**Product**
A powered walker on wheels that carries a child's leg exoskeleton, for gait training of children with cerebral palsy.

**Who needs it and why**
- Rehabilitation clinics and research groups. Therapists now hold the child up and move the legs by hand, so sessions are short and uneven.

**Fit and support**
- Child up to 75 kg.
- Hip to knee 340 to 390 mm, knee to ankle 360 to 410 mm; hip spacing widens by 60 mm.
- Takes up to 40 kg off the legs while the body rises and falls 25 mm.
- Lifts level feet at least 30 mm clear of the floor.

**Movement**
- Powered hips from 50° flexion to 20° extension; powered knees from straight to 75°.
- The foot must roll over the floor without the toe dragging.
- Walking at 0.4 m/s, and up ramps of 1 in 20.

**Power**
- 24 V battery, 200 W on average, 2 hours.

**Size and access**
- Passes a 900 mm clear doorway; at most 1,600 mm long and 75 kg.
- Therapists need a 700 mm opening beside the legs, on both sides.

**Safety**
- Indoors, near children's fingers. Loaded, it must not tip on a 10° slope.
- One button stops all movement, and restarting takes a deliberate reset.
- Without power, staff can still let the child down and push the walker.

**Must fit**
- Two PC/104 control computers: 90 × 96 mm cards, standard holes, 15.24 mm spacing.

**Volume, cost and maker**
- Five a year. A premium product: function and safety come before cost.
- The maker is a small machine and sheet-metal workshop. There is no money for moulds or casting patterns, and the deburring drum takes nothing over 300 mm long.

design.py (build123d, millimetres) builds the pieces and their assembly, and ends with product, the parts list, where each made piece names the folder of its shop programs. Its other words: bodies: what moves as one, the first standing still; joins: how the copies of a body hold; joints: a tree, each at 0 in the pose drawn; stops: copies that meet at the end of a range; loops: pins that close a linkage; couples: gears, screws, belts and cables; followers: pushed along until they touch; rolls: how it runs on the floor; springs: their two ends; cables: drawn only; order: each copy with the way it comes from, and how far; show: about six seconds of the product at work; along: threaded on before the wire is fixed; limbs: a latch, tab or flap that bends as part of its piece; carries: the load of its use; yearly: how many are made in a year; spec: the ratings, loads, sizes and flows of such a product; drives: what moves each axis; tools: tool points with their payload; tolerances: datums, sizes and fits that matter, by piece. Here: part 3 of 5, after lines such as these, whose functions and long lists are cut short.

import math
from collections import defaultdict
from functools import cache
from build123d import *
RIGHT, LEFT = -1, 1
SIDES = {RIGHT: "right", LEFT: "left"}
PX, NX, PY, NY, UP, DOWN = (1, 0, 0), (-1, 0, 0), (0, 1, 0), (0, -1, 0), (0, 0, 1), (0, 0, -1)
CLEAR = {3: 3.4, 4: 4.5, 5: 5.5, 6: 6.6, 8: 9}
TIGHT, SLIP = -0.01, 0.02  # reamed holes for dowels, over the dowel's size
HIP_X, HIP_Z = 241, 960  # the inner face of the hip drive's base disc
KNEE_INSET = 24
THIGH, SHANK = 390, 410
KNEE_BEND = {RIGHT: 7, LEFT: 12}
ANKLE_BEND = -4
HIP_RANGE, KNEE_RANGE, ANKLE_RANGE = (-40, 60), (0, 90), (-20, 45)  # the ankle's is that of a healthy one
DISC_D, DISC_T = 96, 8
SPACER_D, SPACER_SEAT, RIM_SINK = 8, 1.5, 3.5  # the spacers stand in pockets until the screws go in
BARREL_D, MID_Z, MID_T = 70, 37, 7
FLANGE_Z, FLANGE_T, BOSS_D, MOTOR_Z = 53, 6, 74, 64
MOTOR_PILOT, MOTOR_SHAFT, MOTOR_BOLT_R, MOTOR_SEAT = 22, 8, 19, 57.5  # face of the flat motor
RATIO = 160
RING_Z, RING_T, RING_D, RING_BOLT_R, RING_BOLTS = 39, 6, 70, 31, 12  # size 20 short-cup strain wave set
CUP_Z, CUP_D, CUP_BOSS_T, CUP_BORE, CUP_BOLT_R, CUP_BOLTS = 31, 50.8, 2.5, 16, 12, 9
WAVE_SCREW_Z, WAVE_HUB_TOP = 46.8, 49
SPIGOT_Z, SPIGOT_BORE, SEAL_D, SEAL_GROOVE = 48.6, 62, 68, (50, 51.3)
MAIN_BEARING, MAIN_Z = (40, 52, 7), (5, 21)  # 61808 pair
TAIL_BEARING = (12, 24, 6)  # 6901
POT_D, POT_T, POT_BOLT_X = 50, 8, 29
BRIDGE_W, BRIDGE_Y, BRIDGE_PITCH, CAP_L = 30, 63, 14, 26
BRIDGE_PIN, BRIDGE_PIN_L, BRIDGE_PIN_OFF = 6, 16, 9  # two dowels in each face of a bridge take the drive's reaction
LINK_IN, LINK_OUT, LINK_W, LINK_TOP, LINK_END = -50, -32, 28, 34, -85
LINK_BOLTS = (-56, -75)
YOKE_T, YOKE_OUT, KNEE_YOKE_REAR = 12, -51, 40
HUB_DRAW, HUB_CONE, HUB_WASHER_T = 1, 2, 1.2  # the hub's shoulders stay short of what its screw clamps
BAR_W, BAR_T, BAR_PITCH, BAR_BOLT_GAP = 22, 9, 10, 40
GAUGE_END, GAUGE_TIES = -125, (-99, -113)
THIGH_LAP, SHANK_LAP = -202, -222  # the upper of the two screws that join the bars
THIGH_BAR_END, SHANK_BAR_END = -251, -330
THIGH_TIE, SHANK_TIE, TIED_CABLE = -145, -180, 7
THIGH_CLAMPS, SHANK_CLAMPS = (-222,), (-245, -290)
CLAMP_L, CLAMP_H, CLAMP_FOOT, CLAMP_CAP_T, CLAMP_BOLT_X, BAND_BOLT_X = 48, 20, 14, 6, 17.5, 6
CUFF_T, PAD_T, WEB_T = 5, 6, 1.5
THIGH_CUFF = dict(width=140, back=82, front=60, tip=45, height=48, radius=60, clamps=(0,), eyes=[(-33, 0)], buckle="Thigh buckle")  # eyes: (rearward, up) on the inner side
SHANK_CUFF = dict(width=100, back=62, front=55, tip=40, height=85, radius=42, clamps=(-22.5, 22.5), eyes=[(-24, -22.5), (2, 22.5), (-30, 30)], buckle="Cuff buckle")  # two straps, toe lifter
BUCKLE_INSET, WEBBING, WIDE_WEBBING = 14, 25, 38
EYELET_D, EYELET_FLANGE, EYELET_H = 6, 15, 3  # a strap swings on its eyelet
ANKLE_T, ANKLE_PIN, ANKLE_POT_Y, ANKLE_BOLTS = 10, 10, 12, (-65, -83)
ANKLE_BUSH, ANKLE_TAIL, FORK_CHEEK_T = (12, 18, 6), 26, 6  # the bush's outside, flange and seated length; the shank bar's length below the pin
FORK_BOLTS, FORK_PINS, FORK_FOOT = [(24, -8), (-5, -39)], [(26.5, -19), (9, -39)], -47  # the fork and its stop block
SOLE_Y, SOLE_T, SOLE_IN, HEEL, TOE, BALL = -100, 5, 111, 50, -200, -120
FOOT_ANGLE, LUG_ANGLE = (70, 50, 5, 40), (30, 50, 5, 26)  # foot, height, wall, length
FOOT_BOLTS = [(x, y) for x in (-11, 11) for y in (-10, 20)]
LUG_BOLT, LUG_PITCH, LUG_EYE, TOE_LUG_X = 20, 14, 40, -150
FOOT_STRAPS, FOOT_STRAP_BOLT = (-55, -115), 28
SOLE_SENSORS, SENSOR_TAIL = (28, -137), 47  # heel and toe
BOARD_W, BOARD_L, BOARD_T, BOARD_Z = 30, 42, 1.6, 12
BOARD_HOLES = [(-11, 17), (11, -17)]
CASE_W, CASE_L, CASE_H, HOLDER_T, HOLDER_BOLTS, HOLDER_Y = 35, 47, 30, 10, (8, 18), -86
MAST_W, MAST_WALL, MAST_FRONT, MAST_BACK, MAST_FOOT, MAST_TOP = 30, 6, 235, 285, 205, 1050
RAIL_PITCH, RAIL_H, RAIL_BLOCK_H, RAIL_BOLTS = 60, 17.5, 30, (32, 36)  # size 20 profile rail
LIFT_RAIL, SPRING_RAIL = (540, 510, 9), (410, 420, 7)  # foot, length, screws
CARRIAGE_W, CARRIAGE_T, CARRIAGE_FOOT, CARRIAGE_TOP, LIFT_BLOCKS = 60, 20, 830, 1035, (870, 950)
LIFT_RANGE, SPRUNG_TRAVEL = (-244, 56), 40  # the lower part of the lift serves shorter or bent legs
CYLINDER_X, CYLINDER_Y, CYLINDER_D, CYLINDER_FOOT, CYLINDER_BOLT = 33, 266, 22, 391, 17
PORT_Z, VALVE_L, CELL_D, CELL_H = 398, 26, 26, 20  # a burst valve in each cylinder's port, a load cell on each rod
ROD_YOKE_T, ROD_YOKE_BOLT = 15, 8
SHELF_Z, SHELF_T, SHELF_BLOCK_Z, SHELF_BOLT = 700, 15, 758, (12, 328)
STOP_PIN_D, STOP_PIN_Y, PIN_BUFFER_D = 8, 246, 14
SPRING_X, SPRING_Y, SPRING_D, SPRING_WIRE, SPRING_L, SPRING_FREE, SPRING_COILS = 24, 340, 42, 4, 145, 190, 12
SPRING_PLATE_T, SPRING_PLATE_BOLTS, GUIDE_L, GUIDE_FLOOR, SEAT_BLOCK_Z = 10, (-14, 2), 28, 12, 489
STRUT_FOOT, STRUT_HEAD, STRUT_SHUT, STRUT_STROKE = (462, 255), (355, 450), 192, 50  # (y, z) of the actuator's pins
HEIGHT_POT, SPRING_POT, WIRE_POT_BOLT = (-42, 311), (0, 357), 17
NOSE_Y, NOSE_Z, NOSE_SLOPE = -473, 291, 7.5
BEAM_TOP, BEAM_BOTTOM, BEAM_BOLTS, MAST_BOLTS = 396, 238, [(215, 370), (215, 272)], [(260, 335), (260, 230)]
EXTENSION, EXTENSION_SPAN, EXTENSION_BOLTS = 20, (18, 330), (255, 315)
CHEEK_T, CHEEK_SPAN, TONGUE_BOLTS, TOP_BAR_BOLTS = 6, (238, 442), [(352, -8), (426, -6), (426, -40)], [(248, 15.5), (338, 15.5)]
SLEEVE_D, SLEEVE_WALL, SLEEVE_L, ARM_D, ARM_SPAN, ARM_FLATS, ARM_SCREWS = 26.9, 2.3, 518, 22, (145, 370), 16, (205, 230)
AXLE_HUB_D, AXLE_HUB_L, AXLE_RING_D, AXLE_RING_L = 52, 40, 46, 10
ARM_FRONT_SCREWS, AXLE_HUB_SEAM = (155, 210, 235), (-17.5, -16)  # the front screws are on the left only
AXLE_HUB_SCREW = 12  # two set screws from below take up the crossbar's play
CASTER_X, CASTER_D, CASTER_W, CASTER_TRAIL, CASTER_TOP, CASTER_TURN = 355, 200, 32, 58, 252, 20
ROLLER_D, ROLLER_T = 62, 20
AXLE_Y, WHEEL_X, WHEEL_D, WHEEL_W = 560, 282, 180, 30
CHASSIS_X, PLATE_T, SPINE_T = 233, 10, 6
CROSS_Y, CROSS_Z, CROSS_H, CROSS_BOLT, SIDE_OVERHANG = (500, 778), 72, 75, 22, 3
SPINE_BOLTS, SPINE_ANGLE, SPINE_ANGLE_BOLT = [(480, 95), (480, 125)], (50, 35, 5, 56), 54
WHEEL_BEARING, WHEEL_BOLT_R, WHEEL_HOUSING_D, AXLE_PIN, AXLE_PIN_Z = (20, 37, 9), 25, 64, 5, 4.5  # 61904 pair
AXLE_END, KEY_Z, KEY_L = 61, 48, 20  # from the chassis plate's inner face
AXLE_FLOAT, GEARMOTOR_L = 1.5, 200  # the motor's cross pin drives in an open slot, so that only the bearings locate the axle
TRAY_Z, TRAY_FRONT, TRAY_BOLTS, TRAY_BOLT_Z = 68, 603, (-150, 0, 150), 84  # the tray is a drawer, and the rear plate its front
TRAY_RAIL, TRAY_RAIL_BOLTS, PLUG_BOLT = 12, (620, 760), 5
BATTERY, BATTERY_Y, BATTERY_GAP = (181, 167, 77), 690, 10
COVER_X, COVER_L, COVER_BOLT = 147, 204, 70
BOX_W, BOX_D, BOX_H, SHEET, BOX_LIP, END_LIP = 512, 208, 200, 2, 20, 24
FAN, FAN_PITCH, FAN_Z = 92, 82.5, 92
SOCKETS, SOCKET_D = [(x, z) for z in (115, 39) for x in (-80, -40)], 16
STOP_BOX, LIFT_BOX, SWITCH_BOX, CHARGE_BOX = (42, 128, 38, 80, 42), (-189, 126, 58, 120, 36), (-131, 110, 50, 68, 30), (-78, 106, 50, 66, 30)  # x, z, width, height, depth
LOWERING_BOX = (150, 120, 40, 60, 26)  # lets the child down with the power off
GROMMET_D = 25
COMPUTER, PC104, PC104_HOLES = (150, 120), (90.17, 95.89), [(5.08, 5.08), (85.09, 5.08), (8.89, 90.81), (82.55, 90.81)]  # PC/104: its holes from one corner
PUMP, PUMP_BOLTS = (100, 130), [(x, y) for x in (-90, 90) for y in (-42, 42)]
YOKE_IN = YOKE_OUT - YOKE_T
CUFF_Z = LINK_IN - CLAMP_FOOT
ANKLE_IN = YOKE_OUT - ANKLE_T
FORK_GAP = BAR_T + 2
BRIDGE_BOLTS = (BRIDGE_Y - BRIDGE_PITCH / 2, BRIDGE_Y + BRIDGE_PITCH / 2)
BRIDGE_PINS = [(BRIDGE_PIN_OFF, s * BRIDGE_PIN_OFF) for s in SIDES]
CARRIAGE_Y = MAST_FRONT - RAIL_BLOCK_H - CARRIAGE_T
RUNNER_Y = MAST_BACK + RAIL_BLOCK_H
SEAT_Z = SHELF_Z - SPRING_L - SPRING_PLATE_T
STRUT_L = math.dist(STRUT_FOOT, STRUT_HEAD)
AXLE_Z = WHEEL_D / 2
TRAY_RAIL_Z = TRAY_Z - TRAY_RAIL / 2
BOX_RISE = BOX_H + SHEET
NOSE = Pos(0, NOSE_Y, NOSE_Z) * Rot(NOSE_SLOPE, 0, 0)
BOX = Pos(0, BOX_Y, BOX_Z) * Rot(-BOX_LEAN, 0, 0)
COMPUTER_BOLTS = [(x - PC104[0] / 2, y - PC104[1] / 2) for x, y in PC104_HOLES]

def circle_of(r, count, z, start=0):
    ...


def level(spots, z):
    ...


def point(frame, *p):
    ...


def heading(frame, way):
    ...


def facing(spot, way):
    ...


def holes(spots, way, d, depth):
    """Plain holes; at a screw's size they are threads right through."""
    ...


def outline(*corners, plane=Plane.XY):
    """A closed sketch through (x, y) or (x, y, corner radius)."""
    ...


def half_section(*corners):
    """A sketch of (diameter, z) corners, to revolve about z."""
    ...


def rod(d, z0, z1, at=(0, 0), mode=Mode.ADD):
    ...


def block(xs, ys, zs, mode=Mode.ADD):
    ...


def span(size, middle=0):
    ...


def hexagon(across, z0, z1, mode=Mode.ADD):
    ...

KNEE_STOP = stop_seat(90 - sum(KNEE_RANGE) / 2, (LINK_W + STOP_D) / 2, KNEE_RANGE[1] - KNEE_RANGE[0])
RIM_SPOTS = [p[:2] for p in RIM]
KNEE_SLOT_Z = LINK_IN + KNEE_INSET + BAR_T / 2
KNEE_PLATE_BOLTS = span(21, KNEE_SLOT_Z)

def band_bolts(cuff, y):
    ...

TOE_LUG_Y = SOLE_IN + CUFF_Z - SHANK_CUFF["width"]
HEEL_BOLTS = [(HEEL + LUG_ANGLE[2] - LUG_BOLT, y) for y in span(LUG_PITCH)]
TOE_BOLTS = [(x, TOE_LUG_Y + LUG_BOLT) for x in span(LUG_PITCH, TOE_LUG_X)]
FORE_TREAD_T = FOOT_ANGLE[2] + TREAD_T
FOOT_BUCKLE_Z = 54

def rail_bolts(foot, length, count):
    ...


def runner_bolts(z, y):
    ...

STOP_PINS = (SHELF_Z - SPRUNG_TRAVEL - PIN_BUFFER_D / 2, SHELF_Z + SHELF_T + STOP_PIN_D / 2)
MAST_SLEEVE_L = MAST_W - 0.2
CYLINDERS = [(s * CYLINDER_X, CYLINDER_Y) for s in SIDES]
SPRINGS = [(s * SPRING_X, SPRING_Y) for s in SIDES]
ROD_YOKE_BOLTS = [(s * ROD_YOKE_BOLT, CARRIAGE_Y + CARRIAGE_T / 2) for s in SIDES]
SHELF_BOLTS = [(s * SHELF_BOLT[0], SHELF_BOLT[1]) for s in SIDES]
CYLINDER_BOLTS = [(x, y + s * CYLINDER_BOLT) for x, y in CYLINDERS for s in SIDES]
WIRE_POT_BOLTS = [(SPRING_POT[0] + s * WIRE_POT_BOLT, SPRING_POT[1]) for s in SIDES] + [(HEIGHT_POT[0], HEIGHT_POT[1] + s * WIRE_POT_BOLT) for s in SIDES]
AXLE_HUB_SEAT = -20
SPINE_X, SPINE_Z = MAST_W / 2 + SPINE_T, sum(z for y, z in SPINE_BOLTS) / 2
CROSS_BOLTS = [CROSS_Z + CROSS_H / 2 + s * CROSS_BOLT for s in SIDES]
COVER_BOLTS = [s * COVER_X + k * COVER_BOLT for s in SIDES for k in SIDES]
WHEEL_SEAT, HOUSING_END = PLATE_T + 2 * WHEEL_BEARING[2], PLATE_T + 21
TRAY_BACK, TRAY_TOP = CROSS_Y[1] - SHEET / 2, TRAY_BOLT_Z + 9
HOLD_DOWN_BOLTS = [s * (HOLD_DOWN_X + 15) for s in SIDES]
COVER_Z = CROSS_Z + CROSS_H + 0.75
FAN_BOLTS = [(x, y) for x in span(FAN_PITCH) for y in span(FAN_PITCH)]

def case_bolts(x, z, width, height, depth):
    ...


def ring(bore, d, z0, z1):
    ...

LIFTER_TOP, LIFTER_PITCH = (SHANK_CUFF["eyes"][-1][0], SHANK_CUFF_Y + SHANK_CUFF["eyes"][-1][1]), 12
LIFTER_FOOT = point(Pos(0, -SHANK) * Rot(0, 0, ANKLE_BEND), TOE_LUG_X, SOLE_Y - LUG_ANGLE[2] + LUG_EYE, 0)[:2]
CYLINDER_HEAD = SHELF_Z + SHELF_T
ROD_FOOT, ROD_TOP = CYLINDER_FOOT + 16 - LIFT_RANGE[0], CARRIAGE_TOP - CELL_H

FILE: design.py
@cache
def make_lift_cylinder():
    with BuildPart() as part:
        rod(CYLINDER_D, CYLINDER_FOOT, CYLINDER_HEAD + 26)
        with BuildSketch(Plane.XY.offset(CYLINDER_HEAD)):
            SlotCenterToCenter(2 * CYLINDER_BOLT - 12, CYLINDER_D + 2, rotation=90)
        extrude(amount=6)
        holes([(0, CYLINDER_D / 2, PORT_Z)], NY, 10, 9)  # M10 x 1 port
        rod(3, PORT_Z - 1.5, CYLINDER_FOOT + 14, (0, 3), Mode.SUBTRACT)
        rod(16, CYLINDER_FOOT + 14, CYLINDER_HEAD + 10, mode=Mode.SUBTRACT)
        rod(10.06, CYLINDER_HEAD, CYLINDER_HEAD + 26, mode=Mode.SUBTRACT)
        holes([(0, s * CYLINDER_BOLT, CYLINDER_HEAD) for s in SIDES], UP, CLEAR[4], 6)
    return part.part


@cache
def make_piston_rod():
    with BuildPart() as part:
        rod(10, ROD_FOOT, ROD_TOP)
        rod(15.94, ROD_FOOT, ROD_FOOT + 14)
        holes([(0, 0, ROD_TOP)], DOWN, 6, 14)
    return part.part


@cache
def make_actuator_case():
    """z runs from the lower pin to the upper."""
    with BuildPart() as part:
        extrude(outline((-12, -11, 10), (12, -11, 10), (14, 14), (54, 14, 6), (54, 48, 3), (-15, 48, 3), (-15, 14), plane=Plane.YZ), MAST_W / 2 - 0.2, both=True)
        rod(29, 48, 165)
        rod(29, 48, 125, (0, 36))
        rod(20.1, 60, 165, mode=Mode.SUBTRACT)
        holes([(-MAST_W / 2, 0, 0)], PX, 6.1, MAST_W)
    return part.part


@cache
def make_actuator_rod():
    with BuildPart() as part:
        rod(20, STRUT_L - STRUT_SHUT + 62, STRUT_L + 9)
        holes([(-10, 0, STRUT_L)], PX, 6.1, 20)
    return part.part


@cache
def make_load_cell():
    with BuildPart() as part:
        rod(6, -10, 0)
        rod(CELL_D, 0, CELL_H - 3)
        rod(16, CELL_H - 3, CELL_H)
        holes([(0, 0, CELL_H)], DOWN, 6, 12)
    return part.part


@cache
def make_burst_valve():
    with BuildPart() as part:
        rod(10, -7, 0)
        hexagon(14, 0, VALVE_L - 8)
        rod(9, VALVE_L - 8, VALVE_L)
        rod(3, -7, VALVE_L, mode=Mode.SUBTRACT)
    return part.part


@cache
def make_wire_potentiometer():
    with BuildPart() as part:
        block(span(2 * WIRE_POT_BOLT + 7), span(22), (0, 3))
        block(span(24), span(22), (3, 30))
        holes([(s * WIRE_POT_BOLT, 0, 0) for s in SIDES], UP, CLEAR[3], 3)
    return part.part


def spoked(rim, width, hub, hub_span, web):
    add(ring(rim - 16, rim, *span(width - 4)))
    rod(hub, *hub_span)
    with BuildSketch() as sketch:
        with PolarLocations(rim / 4, 5):
            Rectangle(rim / 2 - 8, 15)
    extrude(sketch.sketch, width / 2 - 4, both=True)
    if web:
        rod(rim - 8, *span(web))


@cache
def tyre(d, width):
    a, b = span(width)
    with BuildPart() as part:
        revolve(half_section((d - 30, a), (d, a, 13), (d, b, 13), (d - 30, b)), Axis.Z)
    return part.part


WHEEL_MID = WHEEL_X - CHASSIS_X


@cache
def make_rear_wheel():
    ends = (WHEEL_SEAT - WHEEL_MID, AXLE_END + 1 - WHEEL_MID)
    with BuildPart() as part:
        spoked(WHEEL_D - 30, WHEEL_W, 40, (-WHEEL_W / 2, ends[1]), 6)
        rod(25, ends[0], 0)
        rod(WHEEL_BEARING[0], *ends, mode=Mode.SUBTRACT)
        block(span(6.04), (0, WHEEL_BEARING[0] / 2 + 2.8), ends, Mode.SUBTRACT)
    return part.part


@cache
def make_caster_wheel():
    with BuildPart() as part:
        spoked(CASTER_D - 30, CASTER_W, 36, span(39.6), 0)
        rod(10.06, *span(40), mode=Mode.SUBTRACT)
    return part.part


@cache
def make_caster_fork():
    axle = CASTER_D / 2
    with BuildPart() as part:
        for z, y, width, depth in ((CASTER_TOP - 8, 0, 46, 46), (228, -4, 58, 62), (200, -14, 64, 78), (150, -38, 62, 60), (axle, -CASTER_TRAIL, 60, 38), (axle - 14, -CASTER_TRAIL - 3, 57, 22)):
            with BuildSketch(Plane.XY.offset(z)):
                with Locations((0, y)):
                    RectangleRounded(width, depth, min(width, depth) * 0.46 if z > 190 else 9)
        loft()
        rod(45, CASTER_TOP - 12, CASTER_TOP - 2)
        rod(34, CASTER_TOP - 2, CASTER_TOP)
        block(span(12), (20, 44), (CASTER_TOP - 11, CASTER_TOP - 5))  # lever of the swivel lock
        with Locations((0, -CASTER_TRAIL, axle)):
            Cylinder(axle + 8, 40, rotation=(0, 90, 0), mode=Mode.SUBTRACT)
            Cylinder(5, 62, rotation=(0, 90, 0))
        rod(12.06, 222, CASTER_TOP, mode=Mode.SUBTRACT)
        rod(24.1, 221.9, 228.1, mode=Mode.SUBTRACT)
    return part.part


@cache
def make_caster_stem():
    top = NOSE_Z - ARM_FLATS / 2
    with BuildPart() as part:
        revolve(half_section((0, 222), (24, 222), (24, 228), (12, 228), (12, CASTER_TOP), (26, CASTER_TOP), (26, CASTER_TOP + 2), (16, CASTER_TOP + 2), (16, top), (0, top)), Axis.Z)
        holes([(0, 0, top)], DOWN, 8, 18)
    return part.part


@cache
def make_roller_hub():
    with BuildPart() as part:
        revolve(half_section((8.2, 0), (14, 0), (14, 8), (20, 8), (20, 20), (14, 20), (14, 25), (8.2, 25)), Axis.Z)
    return part.part


@cache
def make_bumper_roller():
    top = 4 + ROLLER_T
    with BuildPart() as part:
        revolve(half_section((14.1, 4), (ROLLER_D, 4, 9), (ROLLER_D, top, 9), (14.1, top), (14.1, 20.1), (20.1, 20.1), (20.1, 7.9), (14.1, 7.9)), Axis.Z)
        holes(circle_of(15.5, 12, top), DOWN, 5, 5)
    return part.part

@cache
def make_cable_wrap():
    with BuildPart() as part:
        a, b = span(EXTENSION + 4)
        extrude(outline((a, a, 2), (b, a, 2), (b, b + 3, 6), (a, b + 3, 6), plane=Plane.XZ.offset(-120)), -75)
        block(span(EXTENSION), EXTENSION_SPAN, span(EXTENSION), Mode.SUBTRACT)
    return part.part


@cache
def make_gearmotor():
    with BuildPart() as part:
        with BuildSketch():
            RectangleRounded(80, 80, 8)
        extrude(amount=-45)
        rod(63, -155, -45)
        rod(60, -GEARMOTOR_L, -155)  # encoder and spring-applied brake
        block(span(10), (28, 78), (6 - GEARMOTOR_L, 10 - GEARMOTOR_L))  # the brake's hand release
        rod(12.06, -30, 0, mode=Mode.SUBTRACT)
        rod(40.2, -30.1, -19.9, mode=Mode.SUBTRACT)
        holes(circle_of(WHEEL_BOLT_R, 4, 0, 45), DOWN, 5, 12)
    return part.part


@cache
def make_gearmotor_shaft():
    with BuildPart() as part:
        rod(12, -30, 19)
        rod(40, -30, -20)
        holes([(-6, 0, AXLE_PIN_Z)], PX, AXLE_PIN + TIGHT, 12)
    return part.part


@cache
def make_wheel_key():
    with BuildPart() as part:
        with BuildSketch(Plane.XZ):
            SlotOverall(KEY_L, 6, rotation=90)
        extrude(amount=-6)
    return part.part


BATTERY_POSTS = [(s * 70, -BATTERY[1] / 2 + 14) for s in SIDES]


@cache
def make_battery():
    with BuildPart() as part:
        with BuildSketch():
            RectangleRounded(*BATTERY[:2], 3)
        extrude(amount=BATTERY[2])
        fillet(part.faces().sort_by(Axis.Z)[-1].edges(), 2.5)
        for spot in BATTERY_POSTS:
            rod(12, BATTERY[2], BATTERY[2] + 8, spot)
    return part.part


PLUG_W, PLUG_H, PLUG_Y = 36, 16, (-8, 22, 40, 70)  # the socket's front, the floor of its mouth and its rear; the plug's rear


@cache
def make_battery_socket():
    front, floor, rear, _ = PLUG_Y
    with BuildPart() as part:
        block(span(PLUG_W), (front, rear), (0, PLUG_H))
        block(span(PLUG_W - 6), (floor, rear), span(PLUG_H - 5, PLUG_H / 2), Mode.SUBTRACT)
        holes([(s * PLUG_BOLT, 0, 0) for s in SIDES], UP, CLEAR[3], PLUG_H)
    return part.part


@cache
def make_battery_plug():
    _, floor, shoulder, rear = PLUG_Y
    with BuildPart() as part:
        block(span(PLUG_W), (shoulder, rear), (0, PLUG_H))
        block(span(PLUG_W - 5.98), (floor + 0.5, shoulder), span(PLUG_H - 4.98, PLUG_H / 2))  # over its sprung contacts
    return part.part


@cache
def make_fan():
    with BuildPart() as part:
        with BuildSketch():
            RectangleRounded(FAN, FAN, 4)
            Circle(FAN / 2 - 2, mode=Mode.SUBTRACT)
        extrude(amount=25)
        rod(36, 0, 23)
        block(span(FAN - 2), span(4), (0, 2))
        block(span(4), span(FAN - 2), (0, 2))
        with PolarLocations(29, 7), Locations((0, 0, 13)):
            Box(25, 22, 1.2, rotation=(40, 0, 0))
        holes(level(FAN_BOLTS, 0), UP, 4, 25)
    return part.part


@cache
def make_fan_guard():
    with BuildPart() as part:
        for k in range(6):
            add(ring(14.4 + 14 * k, 17.6 + 14 * k, 1.4, 3))
        with Locations((0, 0, 0.8)):
            for turn in (45, -45):
                Box(FAN_PITCH * math.sqrt(2), 1.8, 1.6, rotation=(0, 0, turn))
        for spot in FAN_BOLTS:
            rod(8.5, 0, 1.6, spot)
        holes(level(FAN_BOLTS, 0), UP, CLEAR[4], 1.6)
    return part.part


def wall_case(x, z, width, height, depth, corner=3):
    """z points out of the panel."""
    with BuildSketch() as sketch:
        RectangleRounded(width, height, corner)
    extrude(sketch.sketch, depth)
    holes([(0, y - z, 0) for _, y in case_bolts(x, z, width, height, depth)], UP, 4, 10)


def lid_screws(x, z, width, height, depth):
    holes([(a, b, depth) for a in span(width - 12) for b in span(height - 12)], DOWN, 5, 1.5)


@cache
def make_lift_controller():
    with BuildPart() as part:
        wall_case(*LIFT_BOX, 5)
        fillet(part.edges().group_by(Axis.Z)[-1], 3)
        block(span(36), span(12, LIFT_BOX[3] / 2), (6, 26))
        block(span(4, -LIFT_BOX[2] / 2), span(22, 10), (12, 24), Mode.SUBTRACT)
    return part.part


@cache
def make_main_switch():
    with BuildPart() as part:
        wall_case(*SWITCH_BOX)
        lid_screws(*SWITCH_BOX)
        hexagon(9, SWITCH_BOX[4], SWITCH_BOX[4] + 2)
        rod(3, SWITCH_BOX[4], SWITCH_BOX[4] + 14)
    return part.part


@cache
def make_charging_socket():
    with BuildPart() as part:
        wall_case(*CHARGE_BOX)
        lid_screws(*CHARGE_BOX)
        add(ring(12, 17, CHARGE_BOX[4], CHARGE_BOX[4] + 7))
    return part.part


@cache
def make_stop_box():
    with BuildPart() as part:
        wall_case(*STOP_BOX, 5)
        holes([(0, y, STOP_BOX[4]) for y in span(STOP_BOX[3] - 16)], DOWN, 6, 2)
    return part.part


@cache
def make_stop_button():
    with BuildPart() as part:
        revolve(half_section((0, 0), (20, 0), (20, 10), (32, 10), (32, 20, 6), (0, 20)), Axis.Z)
    return part.part


@cache
def make_reset_button():
    with BuildPart() as part:
        revolve(half_section((0, -20), (14, -20), (14, -12), (SOCKET_D, -12), (SOCKET_D, 0), (22, 0), (22, 7, 1.5), (16, 7), (16, 3), (14, 3), (14, 6, 1), (0, 6)), Axis.Z)
    return part.part


@cache
def make_lowering_valve():
    """Its knob is pulled to open it, and is drawn as one with the block"""
    face = LOWERING_BOX[4]
    with BuildPart() as part:
        wall_case(*LOWERING_BOX)
        revolve(half_section((0, face), (10, face), (10, face + 6), (22, face + 6, 1), (22, face + 12, 2), (0, face + 12)), Axis.Z)
    return part.part


@cache
def make_leg_connector():
    with BuildPart() as part:
        revolve(half_section((0, -12), (SOCKET_D, -12), (SOCKET_D, 0), (20, 0), (20, 2), (16, 2), (16, 6), (19, 6), (19, 18), (15, 18), (15, 34), (11, 40), (0, 40)), Axis.Z)
    return part.part


@cache
def make_panel_nut():
    with BuildPart() as part:
        hexagon(19, 0, 3)
        rod(SOCKET_D, 0, 3, mode=Mode.SUBTRACT)
    return part.part


@cache
def make_grommet():
    d = GROMMET_D
    with BuildPart() as part:
        revolve(half_section((d - 4, -1.5), (d + 4, -1.5), (d + 4, 0), (d, 0), (d, SHEET), (d + 4, SHEET), (d + 4, SHEET + 1.5), (d - 4, SHEET + 1.5)), Axis.Z)
    return part.part


@cache
def footed_unit(length, width, height, reach, size):
    """A module with a screw ear at each end and a terminal strip on top."""
    with BuildPart() as part:
        block(span(2 * reach + 10), span(width), (0, 2))
        block(span(length), span(width), (2, height))
        block(span(length - 10), (-width / 2, 9 - width / 2), (height, height + 9))
        holes([(s * reach, 0, 0) for s in SIDES], UP, CLEAR[size], 2)
    return part.part


@cache
def make_computer():
    with BuildPart() as part:
        block(span(PC104[0]), span(PC104[1]), (0, BOARD_T))
        block(span(64), (30, 44), (BOARD_T, 12))
        block(span(36), span(36), (BOARD_T, 11))
        block(span(60), (-46, -37), (BOARD_T, 10))
        holes(level(COMPUTER_BOLTS, 0), UP, 3.2, BOARD_T)
    return part.part


STANDOFF = 15.24  # PC/104's 0.6 inch


@cache
def make_standoff():
    with BuildPart() as part:
        hexagon(5.5, 0, STANDOFF)
        rod(3, -5, 0)
        holes([(0, 0, STANDOFF)], DOWN, 3, 7)
    return part.part


@cache
def make_hydraulic_pump():
    with BuildPart() as part:
        block(span(200), span(96), (0, 3))
        block((-105, 15), span(64), (3, 62))
        block((15, 55), span(70), (3, 76))
        with Locations((85, 0, 38)):
            Cylinder(28, 60, rotation=(0, 90, 0))
        holes(level(PUMP_BOLTS, 0), UP, CLEAR[4], 3)
    return part.part


# Where each copy goes, and in which order

HERE = Location()
places, bodies, order = defaultdict(list), defaultdict(list, frame=[]), []
joins, joints, stops, couples, drives, springs, limbs, followers, cables = [[] for _ in range(9)]
SCREWS = {"Cap": "ISO4762", "Button": "ISO7380", "Flat": "ISO10642", "Set": "ISO4026"}


def place(name, body, at):
    places[name].append(at)
    bodies[body].append(f"{name}-{len(places[name])}")
    return bodies[body][-1]


def step(steps, copies, frame=HERE, way=UP, travel=60):
    steps.append({"put": copies, "from": heading(frame, way), "travel": travel})
    return copies


def put(steps, name, body, frame, way=UP, travel=60, spots=(HERE,)):
    """Copies of one piece at `spots` in `frame`; they come from `way` in that frame. Gives the last."""
    return step(steps, [place(name, body, frame * spot) for spot in spots], frame, way, travel)[-1]


def unit(steps, parts, frame, way=UP, travel=60):
    """The fixed and moving parts of one bought unit, as (name, body)."""
    return step(steps, [place(name, body, frame) for name, body in parts], frame, way, travel)


def laid(steps, name, body, at, onto, how="sew", worked="threaded"):
    """Cloth, webbing, tape or rubber that is worked into its place."""
    copy = place(name, body, at)
    steps.append({"put": [copy], "in_place": worked})
    if onto:
        joins.append([copy, onto, how])
    return copy


def screw(steps, kind, d, length, body, frame, spots, way, plastic=False):
    """Screws driven along `way`, their heads bearing at `spots`. Short ones in metal are set with thread lock."""
    back, locked = tuple(-v for v in way), length < 2.7 * d and not plastic
    return put(steps, f"{kind} screw M{d}x{length}" + ", thread lock" * locked, body, frame, back, length + 6, [facing(spot, back) for spot in spots])


def dowel(steps, d, length, body, frame, spot, way, into):
    copy = put(steps, f"Dowel {d}x{length}", body, frame * facing(spot, way), UP, length + 5)
    joins.extend([copy, other, "press"] for other in into)
    return copy


def press_nuts(steps, d, sheet, frame, spots, way):
    """On the face of `sheet` that looks along `way`."""
    put(steps, f"Knurled press nut M{d}", "frame", frame, way, 5, [facing(spot, way) for spot in spots])
    joins.extend([nut, sheet, "press"] for nut in steps[-1]["put"])


def group(steps, name, built, frame=HERE, way=UP, travel=100):
    order.append({"group": name, "steps": built})
    step(steps, [f"@{name}"], frame, way, travel)


def joint(name, kind, on, moves, frame, axis, **more):
    joints.append({"name": name, "type": kind, "on": on, "moves": moves, "at": point(frame, 0, 0, 0), "axis": axis, **more})


def outward(side, x, y, z):
    """A frame whose z points out to that side and whose y is up; its x is rearward on the left, forward on the right."""
    return Plane((side * x, y, z), (0, side, 0), (side, 0, 0)).location


def flat(frame, side, z, thickness):
    """For a plate that serves both sides: its x is rearward, and it fills `thickness` outward from z."""
    return frame * (Pos(0, 0, z) if side == LEFT else Pos(0, 0, z + thickness) * Rot(0, 180, 0))


def across(x=0, y=0, z=0):
    return Pos(x, y, z) * Plane.YZ.location


def upright(x=0, y=0, z=0):
    return Pos(x, y, z) * Plane.XZ.location


def bearing(steps, name, inner, outer, frame, shaft, way):
    races = unit(steps, [(f"{name} inner ring", inner), (f"{name} outer ring", outer)], frame, way, 80)
    joins.append([races[0], shaft, "press"])
    return races[1]


def board_box(steps, body, frame):
    put(steps, "Board holder", body, frame)
    screw(steps, "Cap", 5, 12, body, frame, [(0, y, HOLDER_T - 5.5) for y in HOLDER_BOLTS], DOWN)
    put(steps, "Joint board", body, frame * Pos(0, 0, BOARD_Z))
    put(steps, "Board cover", body, frame)
    put(steps, "Cover screw", body, frame, UP, 30, [Pos(*spot, CASE_H) for spot in BOARD_HOLES])


def build_drive(name, side, upper, lower, fixed, turning, limits, axis):
    """A hip or knee drive with its output link. Gives its steps, the link and the outer ring that the yoke takes."""
    rotor, hub, gear, motor, steps = f"{name} rotor", [], [], [], []
    shaft = put(hub, "Output hub", lower, turning)
    bearing(hub, "Output bearing", lower, upper, turning * Pos(0, 0, MAIN_Z[1]), shaft, DOWN)
    put(hub, "Inner race spacer", lower, turning * Pos(0, 0, MAIN_Z[0] + MAIN_BEARING[2]), DOWN, 80)
    put(hub, "Outer race spacer", upper, fixed * Pos(0, 0, MAIN_Z[0] + MAIN_BEARING[2]), DOWN, 80)
    bearing(hub, "Output bearing", lower, upper, turning * Pos(0, 0, MAIN_Z[0]), shaft, DOWN)
    collar = put(hub, "Hub collar", lower, turning, DOWN, 70)

    put(motor, "Motor flange", upper, fixed)
    motor_parts = unit(motor, [("Motor stator", upper), ("Motor rotor", rotor)], fixed)
    screw(motor, "Cap", 4, 12, upper, fixed, circle_of(MOTOR_BOLT_R, 3, MOTOR_SEAT), UP)
    wave = put(motor, "Wave generator", rotor, fixed, DOWN)
    screw(motor, "Set", 3, 3, rotor, fixed, [(MOTOR_SHAFT / 2 + 2.5, 0, WAVE_SCREW_Z)], NX)
    put(motor, "O-ring", upper, fixed * Pos(0, 0, sum(SEAL_GROOVE) / 2), DOWN, 20)

    put(gear, "Gear housing", upper, fixed)
    group(gear, f"{name} hub", hub, fixed, DOWN)
    cup = put(gear, "Flexspline", lower, turning)
    screw(gear, "Cap", 4, 10, lower, turning, circle_of(CUP_BOLT_R, CUP_BOLTS, CUP_Z + CUP_BOSS_T), DOWN)
    put(gear, "Circular spline", upper, fixed)
    screw(gear, "Cap", 3, 12, upper, fixed, circle_of(RING_BOLT_R, RING_BOLTS, RING_Z + RING_T), DOWN)

    base = put(steps, "Base disc", upper, fixed)
    for x, y in BRIDGE_PINS:
        dowel(steps, BRIDGE_PIN, BRIDGE_PIN_L, upper, fixed, (side * x, BRIDGE_Y + y, -BRIDGE_PIN_L / 2), UP, [base])
    put(steps, "Long spacer", upper, fixed, spots=[Pos(*spot, DISC_T - SPACER_SEAT) for spot in RIM_SPOTS])
    group(steps, f"{name} gear", gear, fixed, UP, 110)
    _, wiper = unit(steps, [("Joint potentiometer", upper), ("Joint potentiometer wiper", lower)], fixed, DOWN, 70)
    joins.append([wiper, collar, "press"])
    screw(steps, "Cap", 3, 6, upper, fixed, [(s * POT_BOLT_X, 0, -2) for s in SIDES], UP)
    link = put(steps, "Output link", lower, turning, DOWN)
    put(steps, "Hub shim", lower, turning, DOWN)
    # The yoke bearing is pressed on before the motor goes in: the anvil bears on the hub's pilot, through the open cup
    tail = bearing(steps, "Yoke bearing", lower, upper, turning * Pos(0, 0, YOKE_OUT - TAIL_BEARING[2]), shaft, DOWN)
    put(steps, "Hub washer", lower, turning * Pos(0, 0, YOKE_OUT - TAIL_BEARING[2] - HUB_WASHER_T), DOWN)
    screw(steps, "Button", 5, 10, lower, turning, [(0, 0, YOKE_OUT - TAIL_BEARING[2] - HUB_WASHER_T)], UP)
    put(steps, "Short spacer", upper, fixed, spots=[Pos(*spot, MID_Z + MID_T - SPACER_SEAT) for spot in RIM_SPOTS])
    group(steps, f"{name} motor", motor, fixed)
    screw(steps, "Cap", 4, 55, upper, fixed, level(RIM_SPOTS, FLANGE_Z + FLANGE_T - RIM_SINK), DOWN)
    board_box(steps, upper, fixed * Pos(0, HOLDER_Y, DISC_T))

    joint(name, "hinge", upper, lower, fixed, axis, range=limits)
    joint(rotor, "hinge", upper, rotor, fixed * Pos(0, 0, MOTOR_Z), axis)
    couples.append({"follows": rotor, "drive": name, "ratio": -RATIO, "between": [wave, cup], "unit": True})
    drives.append({"joint": name, "by": motor_parts, "rated": 35, "peak": 64, "speed": 155, "brake": True})
    return steps, link, tail


def build_link(steps, kind, body, frame, side, lap, cuff, clamps):
    """The telescopic bars under a drive, with their cuff. Gives the cuff's pad and band, and the gauge bar."""
    bar = put(steps, f"{kind} gauge bar", body, frame, NY)
    screw(steps, "Cap", 5, 12, body, frame, [(0, y, LINK_IN + 5.5) for y in LINK_BOLTS], UP)
    wrap = laid(steps, "Strain gauge bridge", body, frame, bar, "glue", "wound")
    for y in GAUGE_TIES:
        laid(steps, "Wrap tie", body, frame * Pos(0, y, 0), wrap, "tie", "tied")
    put(steps, f"{kind} bar", body, frame * Pos(0, 0, LINK_IN), DOWN)
    screw(steps, "Cap", 5, 12, body, frame, [(0, y, LINK_OUT - 5.5) for y in (lap, lap - BAR_BOLT_GAP)], DOWN)
    built, seat = [], frame * Plane((0, sum(clamps) / len(clamps), CUFF_Z), (side, 0, 0), (0, -side, 0)).location
    band = put(built, f"{kind} cuff", body, seat)
    put(built, "Cuff clamp", body, frame, spots=[Pos(0, y, 0) for y in clamps])
    screw(built, "Button", 4, 12, body, seat, band_bolts(cuff, -CUFF_T), PY)
    buckle = BUCKLE_INSET - cuff["front"]
    put(built, cuff["buckle"], body, seat, PY, spots=[Plane((buckle, 0, z), PX, PY).location for z in cuff["clamps"]])
    screw(built, "Flat", 4, 8, body, seat, [(buckle, 3, z) for z in cuff["clamps"]], NY)
    pad = put(built, f"{kind} pad", body, seat, UP, 100)
    joins.append([pad, band, "glue"])
    group(steps, f"{body} cuff", built, frame, DOWN)
    put(steps, "Clamp cap", body, frame, spots=[Pos(0, y, LINK_OUT) for y in clamps])
    screw(steps, "Cap", 5, 16, body, frame, [(s * CLAMP_BOLT_X, y, LINK_OUT + CLAMP_CAP_T) for s in SIDES for y in clamps], DOWN)
    return pad, band, bar


def eye(side, cuff, clamps, k):
    """A strap's seat on the inner side of a cuff."""
    x, y = cuff["eyes"][k]
    return side * x, sum(clamps) / len(clamps) + y, CUFF_Z - cuff["width"]


def eyelets(steps, body, frame, seats, way):
    """Through straps that lie on `seats`, on a face that looks along `way`."""
    put(steps, "Strap eyelet", body, frame, way, 6, [facing(seat, way) for seat in seats])
    screw(steps, "Button", 4, 8, body, frame, [Vector(seat) + Vector(way) * EYELET_H for seat in seats], tuple(-v for v in way))


def cuff_strap(steps, name, body, frame, seat):
    put(steps, name, body, frame * Pos(*seat) * Pos(0, 0, -WEB_T), DOWN)
    eyelets(steps, body, frame, [seat], DOWN)


def fit_yoke(steps, body, frame, side, yoke, seat):
    """Its two dowels and its stop post. Gives the post's buffer."""
    for x, y in BRIDGE_PINS:
        dowel(steps, BRIDGE_PIN, BRIDGE_PIN_L, body, frame, (side * x, BRIDGE_Y + y, YOKE_OUT - BRIDGE_PIN_L / 2), UP, [yoke])
    spot = frame * Pos(side * seat[0], seat[1], 0)
    post = put(steps, "Stop post", body, spot * Pos(0, 0, YOKE_OUT), UP, 20)
    put(steps, "Stop washer", body, spot * Pos(0, 0, YOKE_IN - HUB_WASHER_T), DOWN, 10)
    screw(steps, "Button", 5, 10, body, spot, [(0, 0, YOKE_IN - HUB_WASHER_T)], UP)
    buffer = put(steps, "Stop buffer", body, spot * Pos(0, 0, YOKE_OUT), UP, 20)
    joins.append([buffer, post, "press"])
    return buffer


def build_foot(side, body, shank, ankle):
    """Ankle link, sole, pads and straps. Gives the steps and the stop block."""
    steps, sole_frame = [], ankle * Plane((0, SOLE_Y, -SOLE_IN), (side, 0, 0), PY).location
    link = put(steps, "Ankle link", body, flat(ankle, side, ANKLE_IN, ANKLE_T))
    joins.append([put(steps, "Ankle bush", body, ankle * facing((0, 0, YOKE_OUT), UP)), link, "press"])
    for x, y in FORK_PINS:
        dowel(steps, 5, 26, body, ankle, (side * x, y, ANKLE_IN + 0.5), UP, [link])
    stop = put(steps, "Ankle stop", body, flat(ankle, side, YOKE_OUT, FORK_GAP), (0, 0, side))
    cheek, inner_face = [], YOKE_OUT + FORK_GAP
    plate = put(cheek, "Ankle cheek", body, flat(ankle, side, inner_face, FORK_CHEEK_T))
    joins.append([put(cheek, "Ankle bush", body, ankle * facing((0, 0, inner_face), DOWN)), plate, "press"])
    group(steps, f"{body} cheek", cheek, ankle, UP, 20)
    screw(steps, "Button", 5, 25, body, ankle, [(side * x, y, inner_face + FORK_CHEEK_T) for x, y in FORK_BOLTS], DOWN)
    bracket = put(steps, "Foot bracket", body, sole_frame * Pos(0, -side * (SOLE_IN + ANKLE_IN), -FOOT_ANGLE[2]) * Rot(0, 0, 90 - 90 * side), PY)
    screw(steps, "Button", 5, 12, body, ankle, [(0, y, ANKLE_IN - FOOT_ANGLE[2]) for y in ANKLE_BOLTS], UP)
    plate = put(steps, f"{SIDES[side].title()} sole", body, sole_frame, NX, 100)
    put(steps, "Foot lug", body, sole_frame, DOWN, spots=[Pos(HEEL + LUG_ANGLE[2], 0, -LUG_ANGLE[2]) * Rot(0, 0, 90), Pos(TOE_LUG_X, -side * TOE_LUG_Y, -LUG_ANGLE[2]) * Rot(0, 0, 90 + 90 * side)])
    screw(steps, "Flat", 4, 10, body, sole_frame, [(x, -side * y, SOLE_T) for x, y in FOOT_BOLTS + HEEL_BOLTS + TOE_BOLTS], DOWN)
    for x in SOLE_SENSORS:
        joins.append([put(steps, "Sole sensor", body, sole_frame * Pos(x, 0, SOLE_T) * Rot(0, 0, 90 + 90 * side)), plate, "glue"])
    for pad in ("Insole", "Toe pad"):
        joins.append([put(steps, pad, body, sole_frame * Pos(0, 0, SOLE_T), UP, 8), plate, "glue"])
    for x in FOOT_STRAPS:  # the tongue is reeved through the buckle, and its tail lies outward
        frame = sole_frame * Pos(x, 0, 0) * Rot(0, 0, 90 + 90 * side) * across()
        buckle = put(steps, "Webbing buckle", body, frame * Pos(0, FOOT_BUCKLE_Z, 0), PY, 20)
        laid(steps, "Foot buckle strap", body, frame, buckle)
        laid(steps, "Foot strap", body, frame, None)
    eyelets(steps, body, sole_frame, [(x, s * FOOT_STRAP_BOLT, 0) for x in FOOT_STRAPS for s in SIDES], DOWN)
    for name, onto in (("Fore tread", plate), ("Heel tread", bracket)):
        joins.append([put(steps, name, body, sole_frame * Pos(0, 0, -FORE_TREAD_T), DOWN, 12), onto, "glue"])
    return steps, stop


def leg_frames(side):
    hip = outward(side, HIP_X, 0, HIP_Z)
    knee = hip * Pos(0, -THIGH, -KNEE_INSET)
    shank = knee * Rot(0, 0, side * KNEE_BEND[side])
    return hip, knee, shank, shank * Pos(0, -SHANK, 0) * Rot(0, 0, side * ANKLE_BEND)


def build_leg(side, hip_yoke, hip_post):
    """One leg from hip drive to foot. Gives its steps and the thigh cuff's pad and band."""
    word = SIDES[side]
    thigh_body, shank_body, foot_body = f"{word} thigh", f"{word} shank", f"{word} foot"
    hip, knee, shank, ankle = leg_frames(side)
    knee_range, ankle_range = [a - KNEE_BEND[side] for a in KNEE_RANGE], [a - ANKLE_BEND for a in ANKLE_RANGE]

    # The range is a healthy hip's. With the pelvis low or the knee bent, a long leg's heel reaches the boxes within it:
    # the post's second seat ends extension at 15 degrees, and each child's gait is set and tried by hand within the room that is left
    steps, hip_link, hip_ring = build_drive(f"{word} hip", side, "pelvis", thigh_body, hip, hip, HIP_RANGE, NX)
    thigh_cuff = build_link(steps, "Thigh", thigh_body, hip, side, THIGH_LAP, THIGH_CUFF, THIGH_CLAMPS)
    cuff_strap(steps, "Long cuff strap" if side == LEFT else "Cuff strap", thigh_body, hip, eye(side, THIGH_CUFF, THIGH_CLAMPS, 0))
    if side == LEFT:
        laid(steps, "Ladder strap", thigh_body, upright(0, 10 - THIGH_CUFF["front"]), thigh_cuff[0], "glue")  # hook-and-loop tape holds it to the pad
    bridge = knee * Pos(0, BRIDGE_Y, 0) * Rot(0, 0, 90 - 90 * side)
    put(steps, "Knee bridge", thigh_body, bridge, PX)
    plate = knee * Plane((-side * BAR_W / 2, BRIDGE_Y, KNEE_SLOT_Z), (0, 0, side), (-side, 0, 0)).location
    put(steps, "Knee plate", thigh_body, plate)
    screw(steps, "Button", 4, 12, thigh_body, bridge, [(-BAR_W / 2 - 4, 0, z) for z in KNEE_PLATE_BOLTS], PX)

    lower, knee_link, knee_ring = build_drive(f"{word} knee", side, thigh_body, shank_body, knee, shank, knee_range, PX)
    shank_cuff = build_link(lower, "Shank", shank_body, shank, side, SHANK_LAP, SHANK_CUFF, SHANK_CLAMPS)
    for k, name in enumerate(("Lower shank strap", "Upper shank strap")):
        cuff_strap(lower, name, shank_body, shank, eye(side, SHANK_CUFF, SHANK_CLAMPS, k))
    laid(steps, "Cable tie", thigh_body, hip * Pos(0, THIGH_TIE, 0) * Rot(0, 0, 90 - 90 * side), thigh_cuff[2], "tie", "tied")
    laid(lower, "Cable tie", shank_body, shank * Pos(0, SHANK_TIE, 0), shank_cuff[2], "tie", "tied")
    shank_bar = f"Shank bar-{len(places['Shank bar'])}"
    board_box(lower, shank_body, shank * Pos(0, SHANK_BAR_END, LINK_OUT))
    foot, ankle_stop = build_foot(side, foot_body, shank, ankle)
    group(lower, foot_body, foot, ankle, PX if side == LEFT else NX, 60)
    pin = put(lower, "Ankle pin", shank_body, ankle * Pos(0, 0, ANKLE_IN), UP, 30)
    joins.append([pin, shank_bar, "press"])
    _, wiper = unit(lower, [("Ankle potentiometer", foot_body), ("Ankle potentiometer wiper", shank_body)], ankle * Pos(0, 0, ANKLE_IN) * Rot(180, 0, 0), UP, 20)
    joins.append([wiper, pin, "glue"])  # it slides in by hand, with a drop of weak retaining compound
    screw(lower, "Cap", 3, 20, foot_body, ankle, [(0, s * ANKLE_POT_Y, ANKLE_IN - 12) for s in SIDES], UP)
    top, toe = [(side * x, y, CUFF_Z - SHANK_CUFF["width"] - WEB_T) for x, y in (LIFTER_TOP, LIFTER_FOOT)]
    lifter = put(lower, "Toe lifter", shank_body, shank * Plane(top, Vector(toe) - Vector(top), UP).location, DOWN)
    for body, (x, y, z) in ((shank_body, top), (foot_body, toe)):
        eyelets(lower, body, shank, [(x, y, z + WEB_T)], DOWN)
    springs.append({"copy": lifter, "from": [shank_body, point(shank, *top)], "to": [foot_body, point(shank, *toe)]})
    joint(f"{word} ankle", "hinge", shank_body, foot_body, ankle * Pos(0, 0, LINK_IN), PX, range=ankle_range, after={"hip lift": LIFT_RANGE[1], f"{word} hip": 15})

    group(steps, f"{word} lower leg", lower, knee, UP, 60)
    yoke = []
    knee_yoke = put(yoke, "Knee yoke", thigh_body, flat(knee, side, YOKE_IN, YOKE_T))
    joins.extend([[hip_ring, hip_yoke, "glue"], [knee_ring, knee_yoke, "glue"]])  # a retaining compound that lets go under a puller
    knee_post = fit_yoke(yoke, thigh_body, knee, side, knee_yoke, KNEE_STOP)
    group(steps, f"{word} knee yoke", yoke, knee, DOWN, 40)
    close_bridge(steps, thigh_body, knee)
    for name, limits, pair in (("hip", HIP_RANGE, [hip_link, hip_post]), ("knee", knee_range, [knee_link, knee_post]), ("ankle", ankle_range, [shank_bar, ankle_stop])):
        stops.extend({"joint": f"{word} {name}", "at": at, "between": pair} for at in limits)
    return steps, thigh_cuff


def close_bridge(steps, body, frame):
    put(steps, "Bridge cap", body, frame * Pos(0, BRIDGE_Y, DISC_T), PY)
    screw(steps, "Cap", 6, 90, body, frame, [(0, y, DISC_T + CAP_L - 6.5) for y in BRIDGE_BOLTS], DOWN)


def build_chassis(steps):
    put(steps, "Front plate", "frame", Pos(0, CROSS_Y[0], 0))
    for side in SIDES:
        body, axle, built, drive, hub = f"{SIDES[side]} wheel", outward(side, CHASSIS_X, AXLE_Y, AXLE_Z), [], [], []
        gearmotor = unit(drive, [("Wheel gearmotor", "frame"), ("Wheel gearmotor shaft", body)], axle)
        dowel(drive, AXLE_PIN, 24, body, axle, (-12, 0, AXLE_PIN_Z), PX, gearmotor[1:])  # pressed in with the shaft lying in a V-block
        shaft = put(hub, "Stub axle", body, axle)
        for k in range(2):
            bearing(hub, "Wheel bearing", body, "frame", axle * Pos(0, 0, PLATE_T + k * WHEEL_BEARING[2]), shaft, UP)
        put(hub, "Axle housing", "frame", axle)
        put(built, "Chassis side", "frame", flat(outward(side, CHASSIS_X, 0, 0), side, 0, PLATE_T))
        put(built, "Tray rail", "frame", Pos(side * (CHASSIS_X - TRAY_RAIL / 2), 0, TRAY_RAIL_Z), (-side, 0, 0), 20)
        screw(built, "Button", 5, 20, "frame", HERE, [(side * (CHASSIS_X + PLATE_T), y, TRAY_RAIL_Z) for y in TRAY_RAIL_BOLTS], (-side, 0, 0))
        group(built, f"{body} motor", drive, axle, DOWN)
        group(built, f"{body} axle", hub, axle, UP, 40)  # its socket centres the motor before the four screws are tightened
        screw(built, "Cap", 5, 35, "frame", axle, circle_of(WHEEL_BOLT_R, 4, HOUSING_END - 5.5, 45), DOWN)
        put(built, "Wheel key", body, axle * Pos(0, WHEEL_BEARING[0] / 2 - 3.5, KEY_Z), PY)
        group(steps, f"{body} drive", built, axle, UP, 200)
        screw(steps, "Button", 6, 20, "frame", axle, [(side * (CROSS_Y[0] + PLATE_T / 2 - AXLE_Y), z - AXLE_Z, PLATE_T) for z in CROSS_BOLTS], DOWN)
        unit(steps, [("Rear wheel", body), ("Rear tyre", body)], axle * Pos(0, 0, WHEEL_MID))
        put(steps, "Wheel washer", body, axle * Pos(0, 0, AXLE_END + 1))
        screw(steps, "Button", 6, 16, body, axle, [(0, 0, AXLE_END + 3)], DOWN)
        joint(body, "hinge", "frame", body, axle * Pos(0, 0, WHEEL_SEAT), PX)
        drives.append({"joint": body, "by": gearmotor, "rated": 10, "peak": 20, "speed": 385, "brake": True})
    put(steps, "Motor cover", "frame", across(), PY, spots=[Pos(0, 0, s * COVER_X) for s in SIDES])
    screw(steps, "Button", 4, 8, "frame", HERE, [(x, CROSS_Y[0] + PLATE_T / 2, COVER_Z + 0.75) for x in COVER_BOLTS], DOWN)


def fit_batteries(steps):
    """The drawer is loaded and wired on the bench. To change the batteries, pull the plug from behind and take out the four side screws."""
    drawer, hold, floor = [], [], TRAY_Z + SHEET
    top = Pos(0, BATTERY_Y, floor + BATTERY[2] + SHEET)
    tray = put(drawer, "Battery tray", "frame", across())
    press_nuts(drawer, 4, tray, HERE, [(x, BATTERY_Y, TRAY_Z) for x in HOLD_DOWN_BOLTS], DOWN)
    put(drawer, "Rear plate", "frame", upright(0, CROSS_Y[1] + PLATE_T), DOWN)
    screw(drawer, "Button", 4, 10, "frame", HERE, [(x, TRAY_BACK - SHEET / 2, TRAY_BOLT_Z) for x in TRAY_BOLTS], PY)
    joins.append([put(drawer, "Battery cradle", "frame", Pos(0, BATTERY_Y, floor), UP, 50), tray, "glue"])
    put(drawer, "Battery", "frame", HERE, UP, 100, [Pos(s * (BATTERY[0] / 2 + BATTERY_GAP), BATTERY_Y, floor) for s in SIDES])
    bar = put(hold, "Battery hold-down", "frame", upright(0, BATTERY_Y, floor))
    press_nuts(hold, 3, bar, top, [(s * PLUG_BOLT, 0, -SHEET) for s in SIDES], DOWN)
    socket = put(hold, "Battery socket", "frame", top)
    screw(hold, "Button", 3, 20, "frame", top, [(s * PLUG_BOLT, 0, PLUG_H) for s in SIDES], DOWN)
    group(drawer, "battery hold-down", hold, HERE, UP, 100)
    screw(drawer, "Button", 4, 8, "frame", HERE, [(x, BATTERY_Y, floor + SHEET) for x in HOLD_DOWN_BOLTS], DOWN)
    group(steps, "battery drawer", drawer, HERE, PY, 220)
    for side in SIDES:
        screw(steps, "Button", 6, 20, "frame", HERE, [(side * (CHASSIS_X + PLATE_T), CROSS_Y[1] + PLATE_T / 2, z) for z in CROSS_BOLTS], (-side, 0, 0))
    joins.append([put(steps, "Battery plug", "frame", top, PY, 80), socket, "press"])

def build_spine():
    """Beam, mast and spine plates, with the front axle. Gives the steps and the spine plates."""
    steps, axle = [], []
    put(steps, "Central beam", "frame", across())
    put(steps, "Mast", "frame", HERE, PY)
    put(steps, "Mast sleeve", "frame", HERE, PX, 40, [facing((-MAST_SLEEVE_L / 2, y, z), PX) for y, z in MAST_BOLTS])
    plates = [put(steps, "Spine plate", "frame", flat(outward(s, MAST_W / 2, 0, 0), s, 0, SPINE_T), (0, 0, s)) for s in SIDES]
    put(steps, "Spine block", "frame", across(), PX)
    for side in SIDES:
        inward = (-side, 0, 0)
        screw(steps, "Button", 8, 20, "frame", HERE, [(side * SPINE_X, y, z) for y, z in BEAM_BOLTS], inward)
        put(steps, "Spine angle", "frame", Plane((side * SPINE_X, CROSS_Y[0], SPINE_Z), (0, 0, -side), NY).location, PY)
        screw(steps, "Button", 6, 25, "frame", HERE, [(side * (SPINE_X + SPINE_ANGLE[2]), y, z) for y, z in SPINE_BOLTS], inward)
        put(steps, "Clamp cheek", "frame", NOSE * flat(outward(side, EXTENSION / 2, 0, 0), side, 0, CHEEK_T), (0, 0, side))
    screw(steps, "Button", 8, 55, "frame", HERE, [(-SPINE_X, y, z) for y, z in MAST_BOLTS], PX)
    put(steps, "Lock nut M8", "frame", HERE, PX, 15, [facing((SPINE_X, y, z), PX) for y, z in MAST_BOLTS])
    put(steps, "Top bar", "frame", NOSE)
    for side in SIDES:
        screw(steps, "Button", 4, 12, "frame", NOSE, [(side * (EXTENSION / 2 + CHEEK_T), y, z) for y, z in TOP_BAR_BOLTS], (-side, 0, 0))

    tube = put(axle, "Crossbar", "frame", across(0, NOSE_Y, NOSE_Z))
    put(axle, "Axle hub", "frame", NOSE * across(), UP, 300)
    extension = put(axle, "Front extension", "frame", NOSE, PY)
    screw(axle, "Cap", 8, 55, "frame", NOSE, [(0, AXLE_HUB_SEAT, 0)], PY)
    screw(axle, "Set", 6, 12, "frame", NOSE, [(s * AXLE_HUB_SCREW, 0, -SLEEVE_D / 2 - 12) for s in SIDES], UP)
    laid(axle, "Cable wrap", "frame", NOSE, extension, "glue", "wound")
    for side in SIDES:
        word, end, stem = SIDES[side], outward(side, 0, NOSE_Y, NOSE_Z), Pos(side * CASTER_X, NOSE_Y, 0)
        put(axle, "Red axle ring" if side == LEFT else "Axle ring", "frame", end * Pos(0, 0, AXLE_HUB_L / 2), UP, 260)
        screw(axle, "Set", 4, 8, "frame", end, [(0, -SLEEVE_D / 2 - 8, AXLE_HUB_L / 2 + 4.5)], PY)
        put(axle, "Caster arm", "frame", end, UP, 100)
        screw(axle, "Button", 5, 10, "frame", end, [(0, -SLEEVE_D / 2, z) for z in ARM_SCREWS], PY)
        if side == LEFT:
            screw(axle, "Button", 4, 10, "frame", end, [(-SLEEVE_D / 2, 0, z) for z in ARM_FRONT_SCREWS], PX)
        fork = stem * Rot(0, 0, CASTER_TURN)
        wheel = fork * Pos(0, -CASTER_TRAIL, CASTER_D / 2) * Rot(0, 90, 0)
        step(axle, [place("Caster stem", "frame", stem), place("Caster fork", f"{word} caster", fork), *[place(name, f"{word} caster wheel", wheel) for name in ("Caster wheel", "Caster tyre")]], HERE, DOWN)
        roller = stem * Pos(0, 0, NOSE_Z + ARM_FLATS / 2)
        unit(axle, [("Bumper roller hub", "frame"), ("Bumper roller", f"{word} bumper roller")], roller)
        screw(axle, "Button", 8, 55, "frame", roller, [(0, 0, 25)], DOWN)
        joint(f"{word} caster", "hinge", "frame", f"{word} caster", stem * Pos(0, 0, CASTER_TOP - 12), UP)
        joint(f"{word} caster wheel", "hinge", f"{word} caster", f"{word} caster wheel", wheel, heading(wheel, UP))
        joint(f"{word} bumper roller", "hinge", "frame", f"{word} bumper roller", roller * Pos(0, 0, 14), UP)
    group(steps, "front axle", axle, NOSE, NY)
    bolts = TONGUE_BOLTS + [(y, 0) for y in EXTENSION_BOLTS]
    screw(steps, "Button", 6, 40, "frame", NOSE, [(-EXTENSION / 2 - CHEEK_T, y, z) for y, z in bolts], PX)
    put(steps, "Lock nut M6", "frame", NOSE, PX, 15, [facing((EXTENSION / 2 + CHEEK_T, y, z), PX) for y, z in bolts])
    return steps, plates


STRUT = Plane((0, *STRUT_FOOT), PX, (0, STRUT_HEAD[0] - STRUT_FOOT[0], STRUT_HEAD[1] - STRUT_FOOT[1])).location


def seat_height(length):
    return math.sqrt(length ** 2 - (STRUT_FOOT[0] - STRUT_HEAD[0]) ** 2) + STRUT_FOOT[1] - STRUT_HEAD[1]


def spring_guides(steps, body, z, way):
    put(steps, "Spring guide", body, HERE, way, spots=[facing(spot, way) for spot in level(SPRINGS, z)])
    screw(steps, "Cap", 6, 20, body, HERE, level(SPRINGS, z + GUIDE_FLOOR * way[2]), (0, 0, -way[2]))


def build_column(steps, plates):
    """The actuator lifts the spring seat; the springs carry the shelf; its cylinders lift the pelvis."""
    front, back, seat, shelf, lift = Pos(0, MAST_FRONT, 0) * Rot(0, 0, 180), Pos(0, MAST_BACK, 0), [], [], []
    for name, frame, sizes in (("Lift rail", front, LIFT_RAIL), ("Spring rail", back, SPRING_RAIL)):
        put(steps, name, "frame", frame, PY)
        screw(steps, "Cap", 5, 16, "frame", frame, [(0, RAIL_H - 8.5, z) for z in rail_bolts(*sizes)], NY)

    put(seat, "Rail block", "spring seat", back * Pos(0, 0, SEAT_BLOCK_Z))
    bracket = put(seat, "Seat bracket", "spring seat", HERE, PY)
    screw(seat, "Cap", 5, 40, "spring seat", HERE, runner_bolts(SEAT_BLOCK_Z, RUNNER_Y + 34), NY)
    spring_foot = SHELF_Z - SPRING_L
    put(seat, "Spring plate", "spring seat", Pos(0, SPRING_Y, SEAT_Z))
    screw(seat, "Flat", 6, 20, "spring seat", HERE, [(0, SPRING_Y + y, spring_foot) for y in SPRING_PLATE_BOLTS], DOWN)
    screw(seat, "Button", 3, 6, "spring seat", HERE, [(*SPRING_POT, spring_foot)], DOWN)  # holds the end of a draw wire
    spring_guides(seat, "spring seat", spring_foot, UP)
    group(steps, "spring seat", seat, HERE, UP, 420)
    actuator = unit(steps, [("Support actuator", "actuator"), ("Support actuator rod", "actuator rod")], STRUT, PY, 80)
    dowel(steps, 6, 40, "frame", HERE, (-20, *STRUT_FOOT), PX, plates)
    dowel(steps, 6, 40, "spring seat", HERE, (-20, *STRUT_HEAD), PX, [bracket])
    for x, y in SPRINGS:
        copy = put(steps, "Suspension spring", "spring seat", Pos(x, y, spring_foot))
        springs.append({"copy": copy, "from": ["spring seat", [x, y, spring_foot]], "to": ["sprung shelf", [x, y, SHELF_Z]]})
    low_pin = dowel(steps, STOP_PIN_D, 50, "frame", HERE, (-25, STOP_PIN_Y, STOP_PINS[0]), PX, ["Mast-1"])
    for side in SIDES:
        buffer = put(steps, "Pin buffer", "frame", facing((side * (MAST_W / 2 + 1), STOP_PIN_Y, STOP_PINS[0]), (side, 0, 0)), UP, 15)
        joins.append([buffer, low_pin, "press"])

    put(shelf, "Shelf block", "sprung shelf", HERE)
    put(shelf, "Rail block", "sprung shelf", back * Pos(0, 0, SHELF_BLOCK_Z), NY)
    screw(shelf, "Cap", 5, 25, "sprung shelf", HERE, runner_bolts(SHELF_BLOCK_Z, RUNNER_Y + 19), NY)
    plate = put(shelf, "Sprung shelf", "sprung shelf", Pos(0, 0, SHELF_Z), DOWN)
    screw(shelf, "Cap", 6, 20, "sprung shelf", HERE, level(SHELF_BOLTS, SHELF_Z + 7), UP)
    spring_guides(shelf, "sprung shelf", SHELF_Z, DOWN)
    put(shelf, "Wire potentiometer", "sprung shelf", Pos(0, 0, CYLINDER_HEAD), spots=[Pos(*SPRING_POT), Pos(*HEIGHT_POT) * Rot(0, 0, 90)])
    screw(shelf, "Cap", 3, 8, "sprung shelf", HERE, level(WIRE_POT_BOLTS, CYLINDER_HEAD + 3), DOWN)
    group(steps, "sprung shelf", shelf, HERE, UP, 400)
    high_pin = dowel(steps, STOP_PIN_D, 40, "frame", HERE, (-20, STOP_PIN_Y, STOP_PINS[1]), PX, ["Mast-1"])
    for spot in CYLINDERS:
        cylinder = unit(steps, [("Lift cylinder", "sprung shelf"), ("Piston rod", "pelvis")], Pos(*spot), UP, 360)
    screw(steps, "Cap", 4, 12, "sprung shelf", HERE, level(CYLINDER_BOLTS, CYLINDER_HEAD + 6), DOWN)
    put(steps, "Burst valve", "sprung shelf", HERE, PY, 15, [facing((x, y + CYLINDER_D / 2, PORT_Z), PY) for x, y in CYLINDERS])
    put(steps, "Load cell", "pelvis", HERE, UP, 15, [Pos(*spot, ROD_TOP) for spot in CYLINDERS])

    put(lift, "Lift carriage", "pelvis", Pos(0, CARRIAGE_Y, 0))
    put(lift, "Rail block", "pelvis", front, NY, spots=[Pos(0, 0, z) for z in LIFT_BLOCKS])
    screw(lift, "Cap", 5, 20, "pelvis", HERE, [spot for z in LIFT_BLOCKS for spot in runner_bolts(z, CARRIAGE_Y + 6)], PY)
    group(steps, "lift carriage", lift, HERE, UP, 240)
    joins.append([put(steps, "Mast plug", "frame", Pos(0, (MAST_FRONT + MAST_BACK) / 2, MAST_TOP), UP, 15), "Mast-1", "press"])
    put(steps, "Rod yoke", "pelvis", Pos(0, 0, CARRIAGE_TOP))
    screw(steps, "Button", 3, 6, "pelvis", HERE, [(*HEIGHT_POT, CARRIAGE_TOP)], UP)  # holds the end of a draw wire
    screw(steps, "Cap", 8, 30, "pelvis", HERE, level(ROD_YOKE_BOLTS, CARRIAGE_TOP + ROD_YOKE_T), DOWN)
    screw(steps, "Cap", 6, 25, "pelvis", HERE, level(CYLINDERS, CARRIAGE_TOP + ROD_YOKE_T), DOWN)

    joint("actuator swing", "hinge", "frame", "actuator", STRUT, PX, range=[-3, 6])
    joint("weight support", "slide", "actuator", "actuator rod", STRUT * Pos(0, 0, 150), heading(STRUT, UP), range=[STRUT_SHUT - STRUT_L, STRUT_SHUT + STRUT_STROKE - STRUT_L])
    joint("spring seat", "slide", "frame", "spring seat", back * Pos(0, 10, SEAT_BLOCK_Z), UP, range=[seat_height(STRUT_SHUT), seat_height(STRUT_SHUT + STRUT_STROKE)])
    joint("suspension", "slide", "frame", "sprung shelf", back * Pos(0, 10, SHELF_BLOCK_Z), UP, range=[-SPRUNG_TRAVEL, 0], after={"hip lift": LIFT_RANGE[1]})
    joint("hip lift", "slide", "sprung shelf", "pelvis", Pos(*CYLINDERS[1], CYLINDER_HEAD), UP, range=LIFT_RANGE)
    stops.extend({"joint": "suspension", "at": at, "between": [plate, pin]} for at, pin in ((-SPRUNG_TRAVEL, buffer), (0, high_pin)))
    drives.append({"joint": "weight support", "by": actuator, "rated": 1000, "peak": 1000, "speed": 8, "brake": True})
    drives.append({"joint": "hip lift", "by": cylinder, "rated": 1500, "peak": 1600, "speed": 10, "brake": True})  # both cylinders together, held by the pump's valve


def on_front(storey, x, z, *_):
    """A frame on a box's front face, its z pointing out."""
    return BOX * upright(x, 0, SHEET + storey * BOX_RISE + z)


def wall_unit(steps, names, storey, case):
    frame = on_front(storey, *case)
    copies = [place(name, "frame", frame * at) for name, at in names]
    step(steps, copies, frame)
    screw(steps, "Button", 4, 10, "frame", on_front(storey, 0, 0), level(case_bolts(*case), -SHEET), UP, plastic=True)


def standoffs(steps, frame, spots):
    put(steps, "Standoff", "frame", frame, UP, 10, [Pos(*spot) for spot in spots])
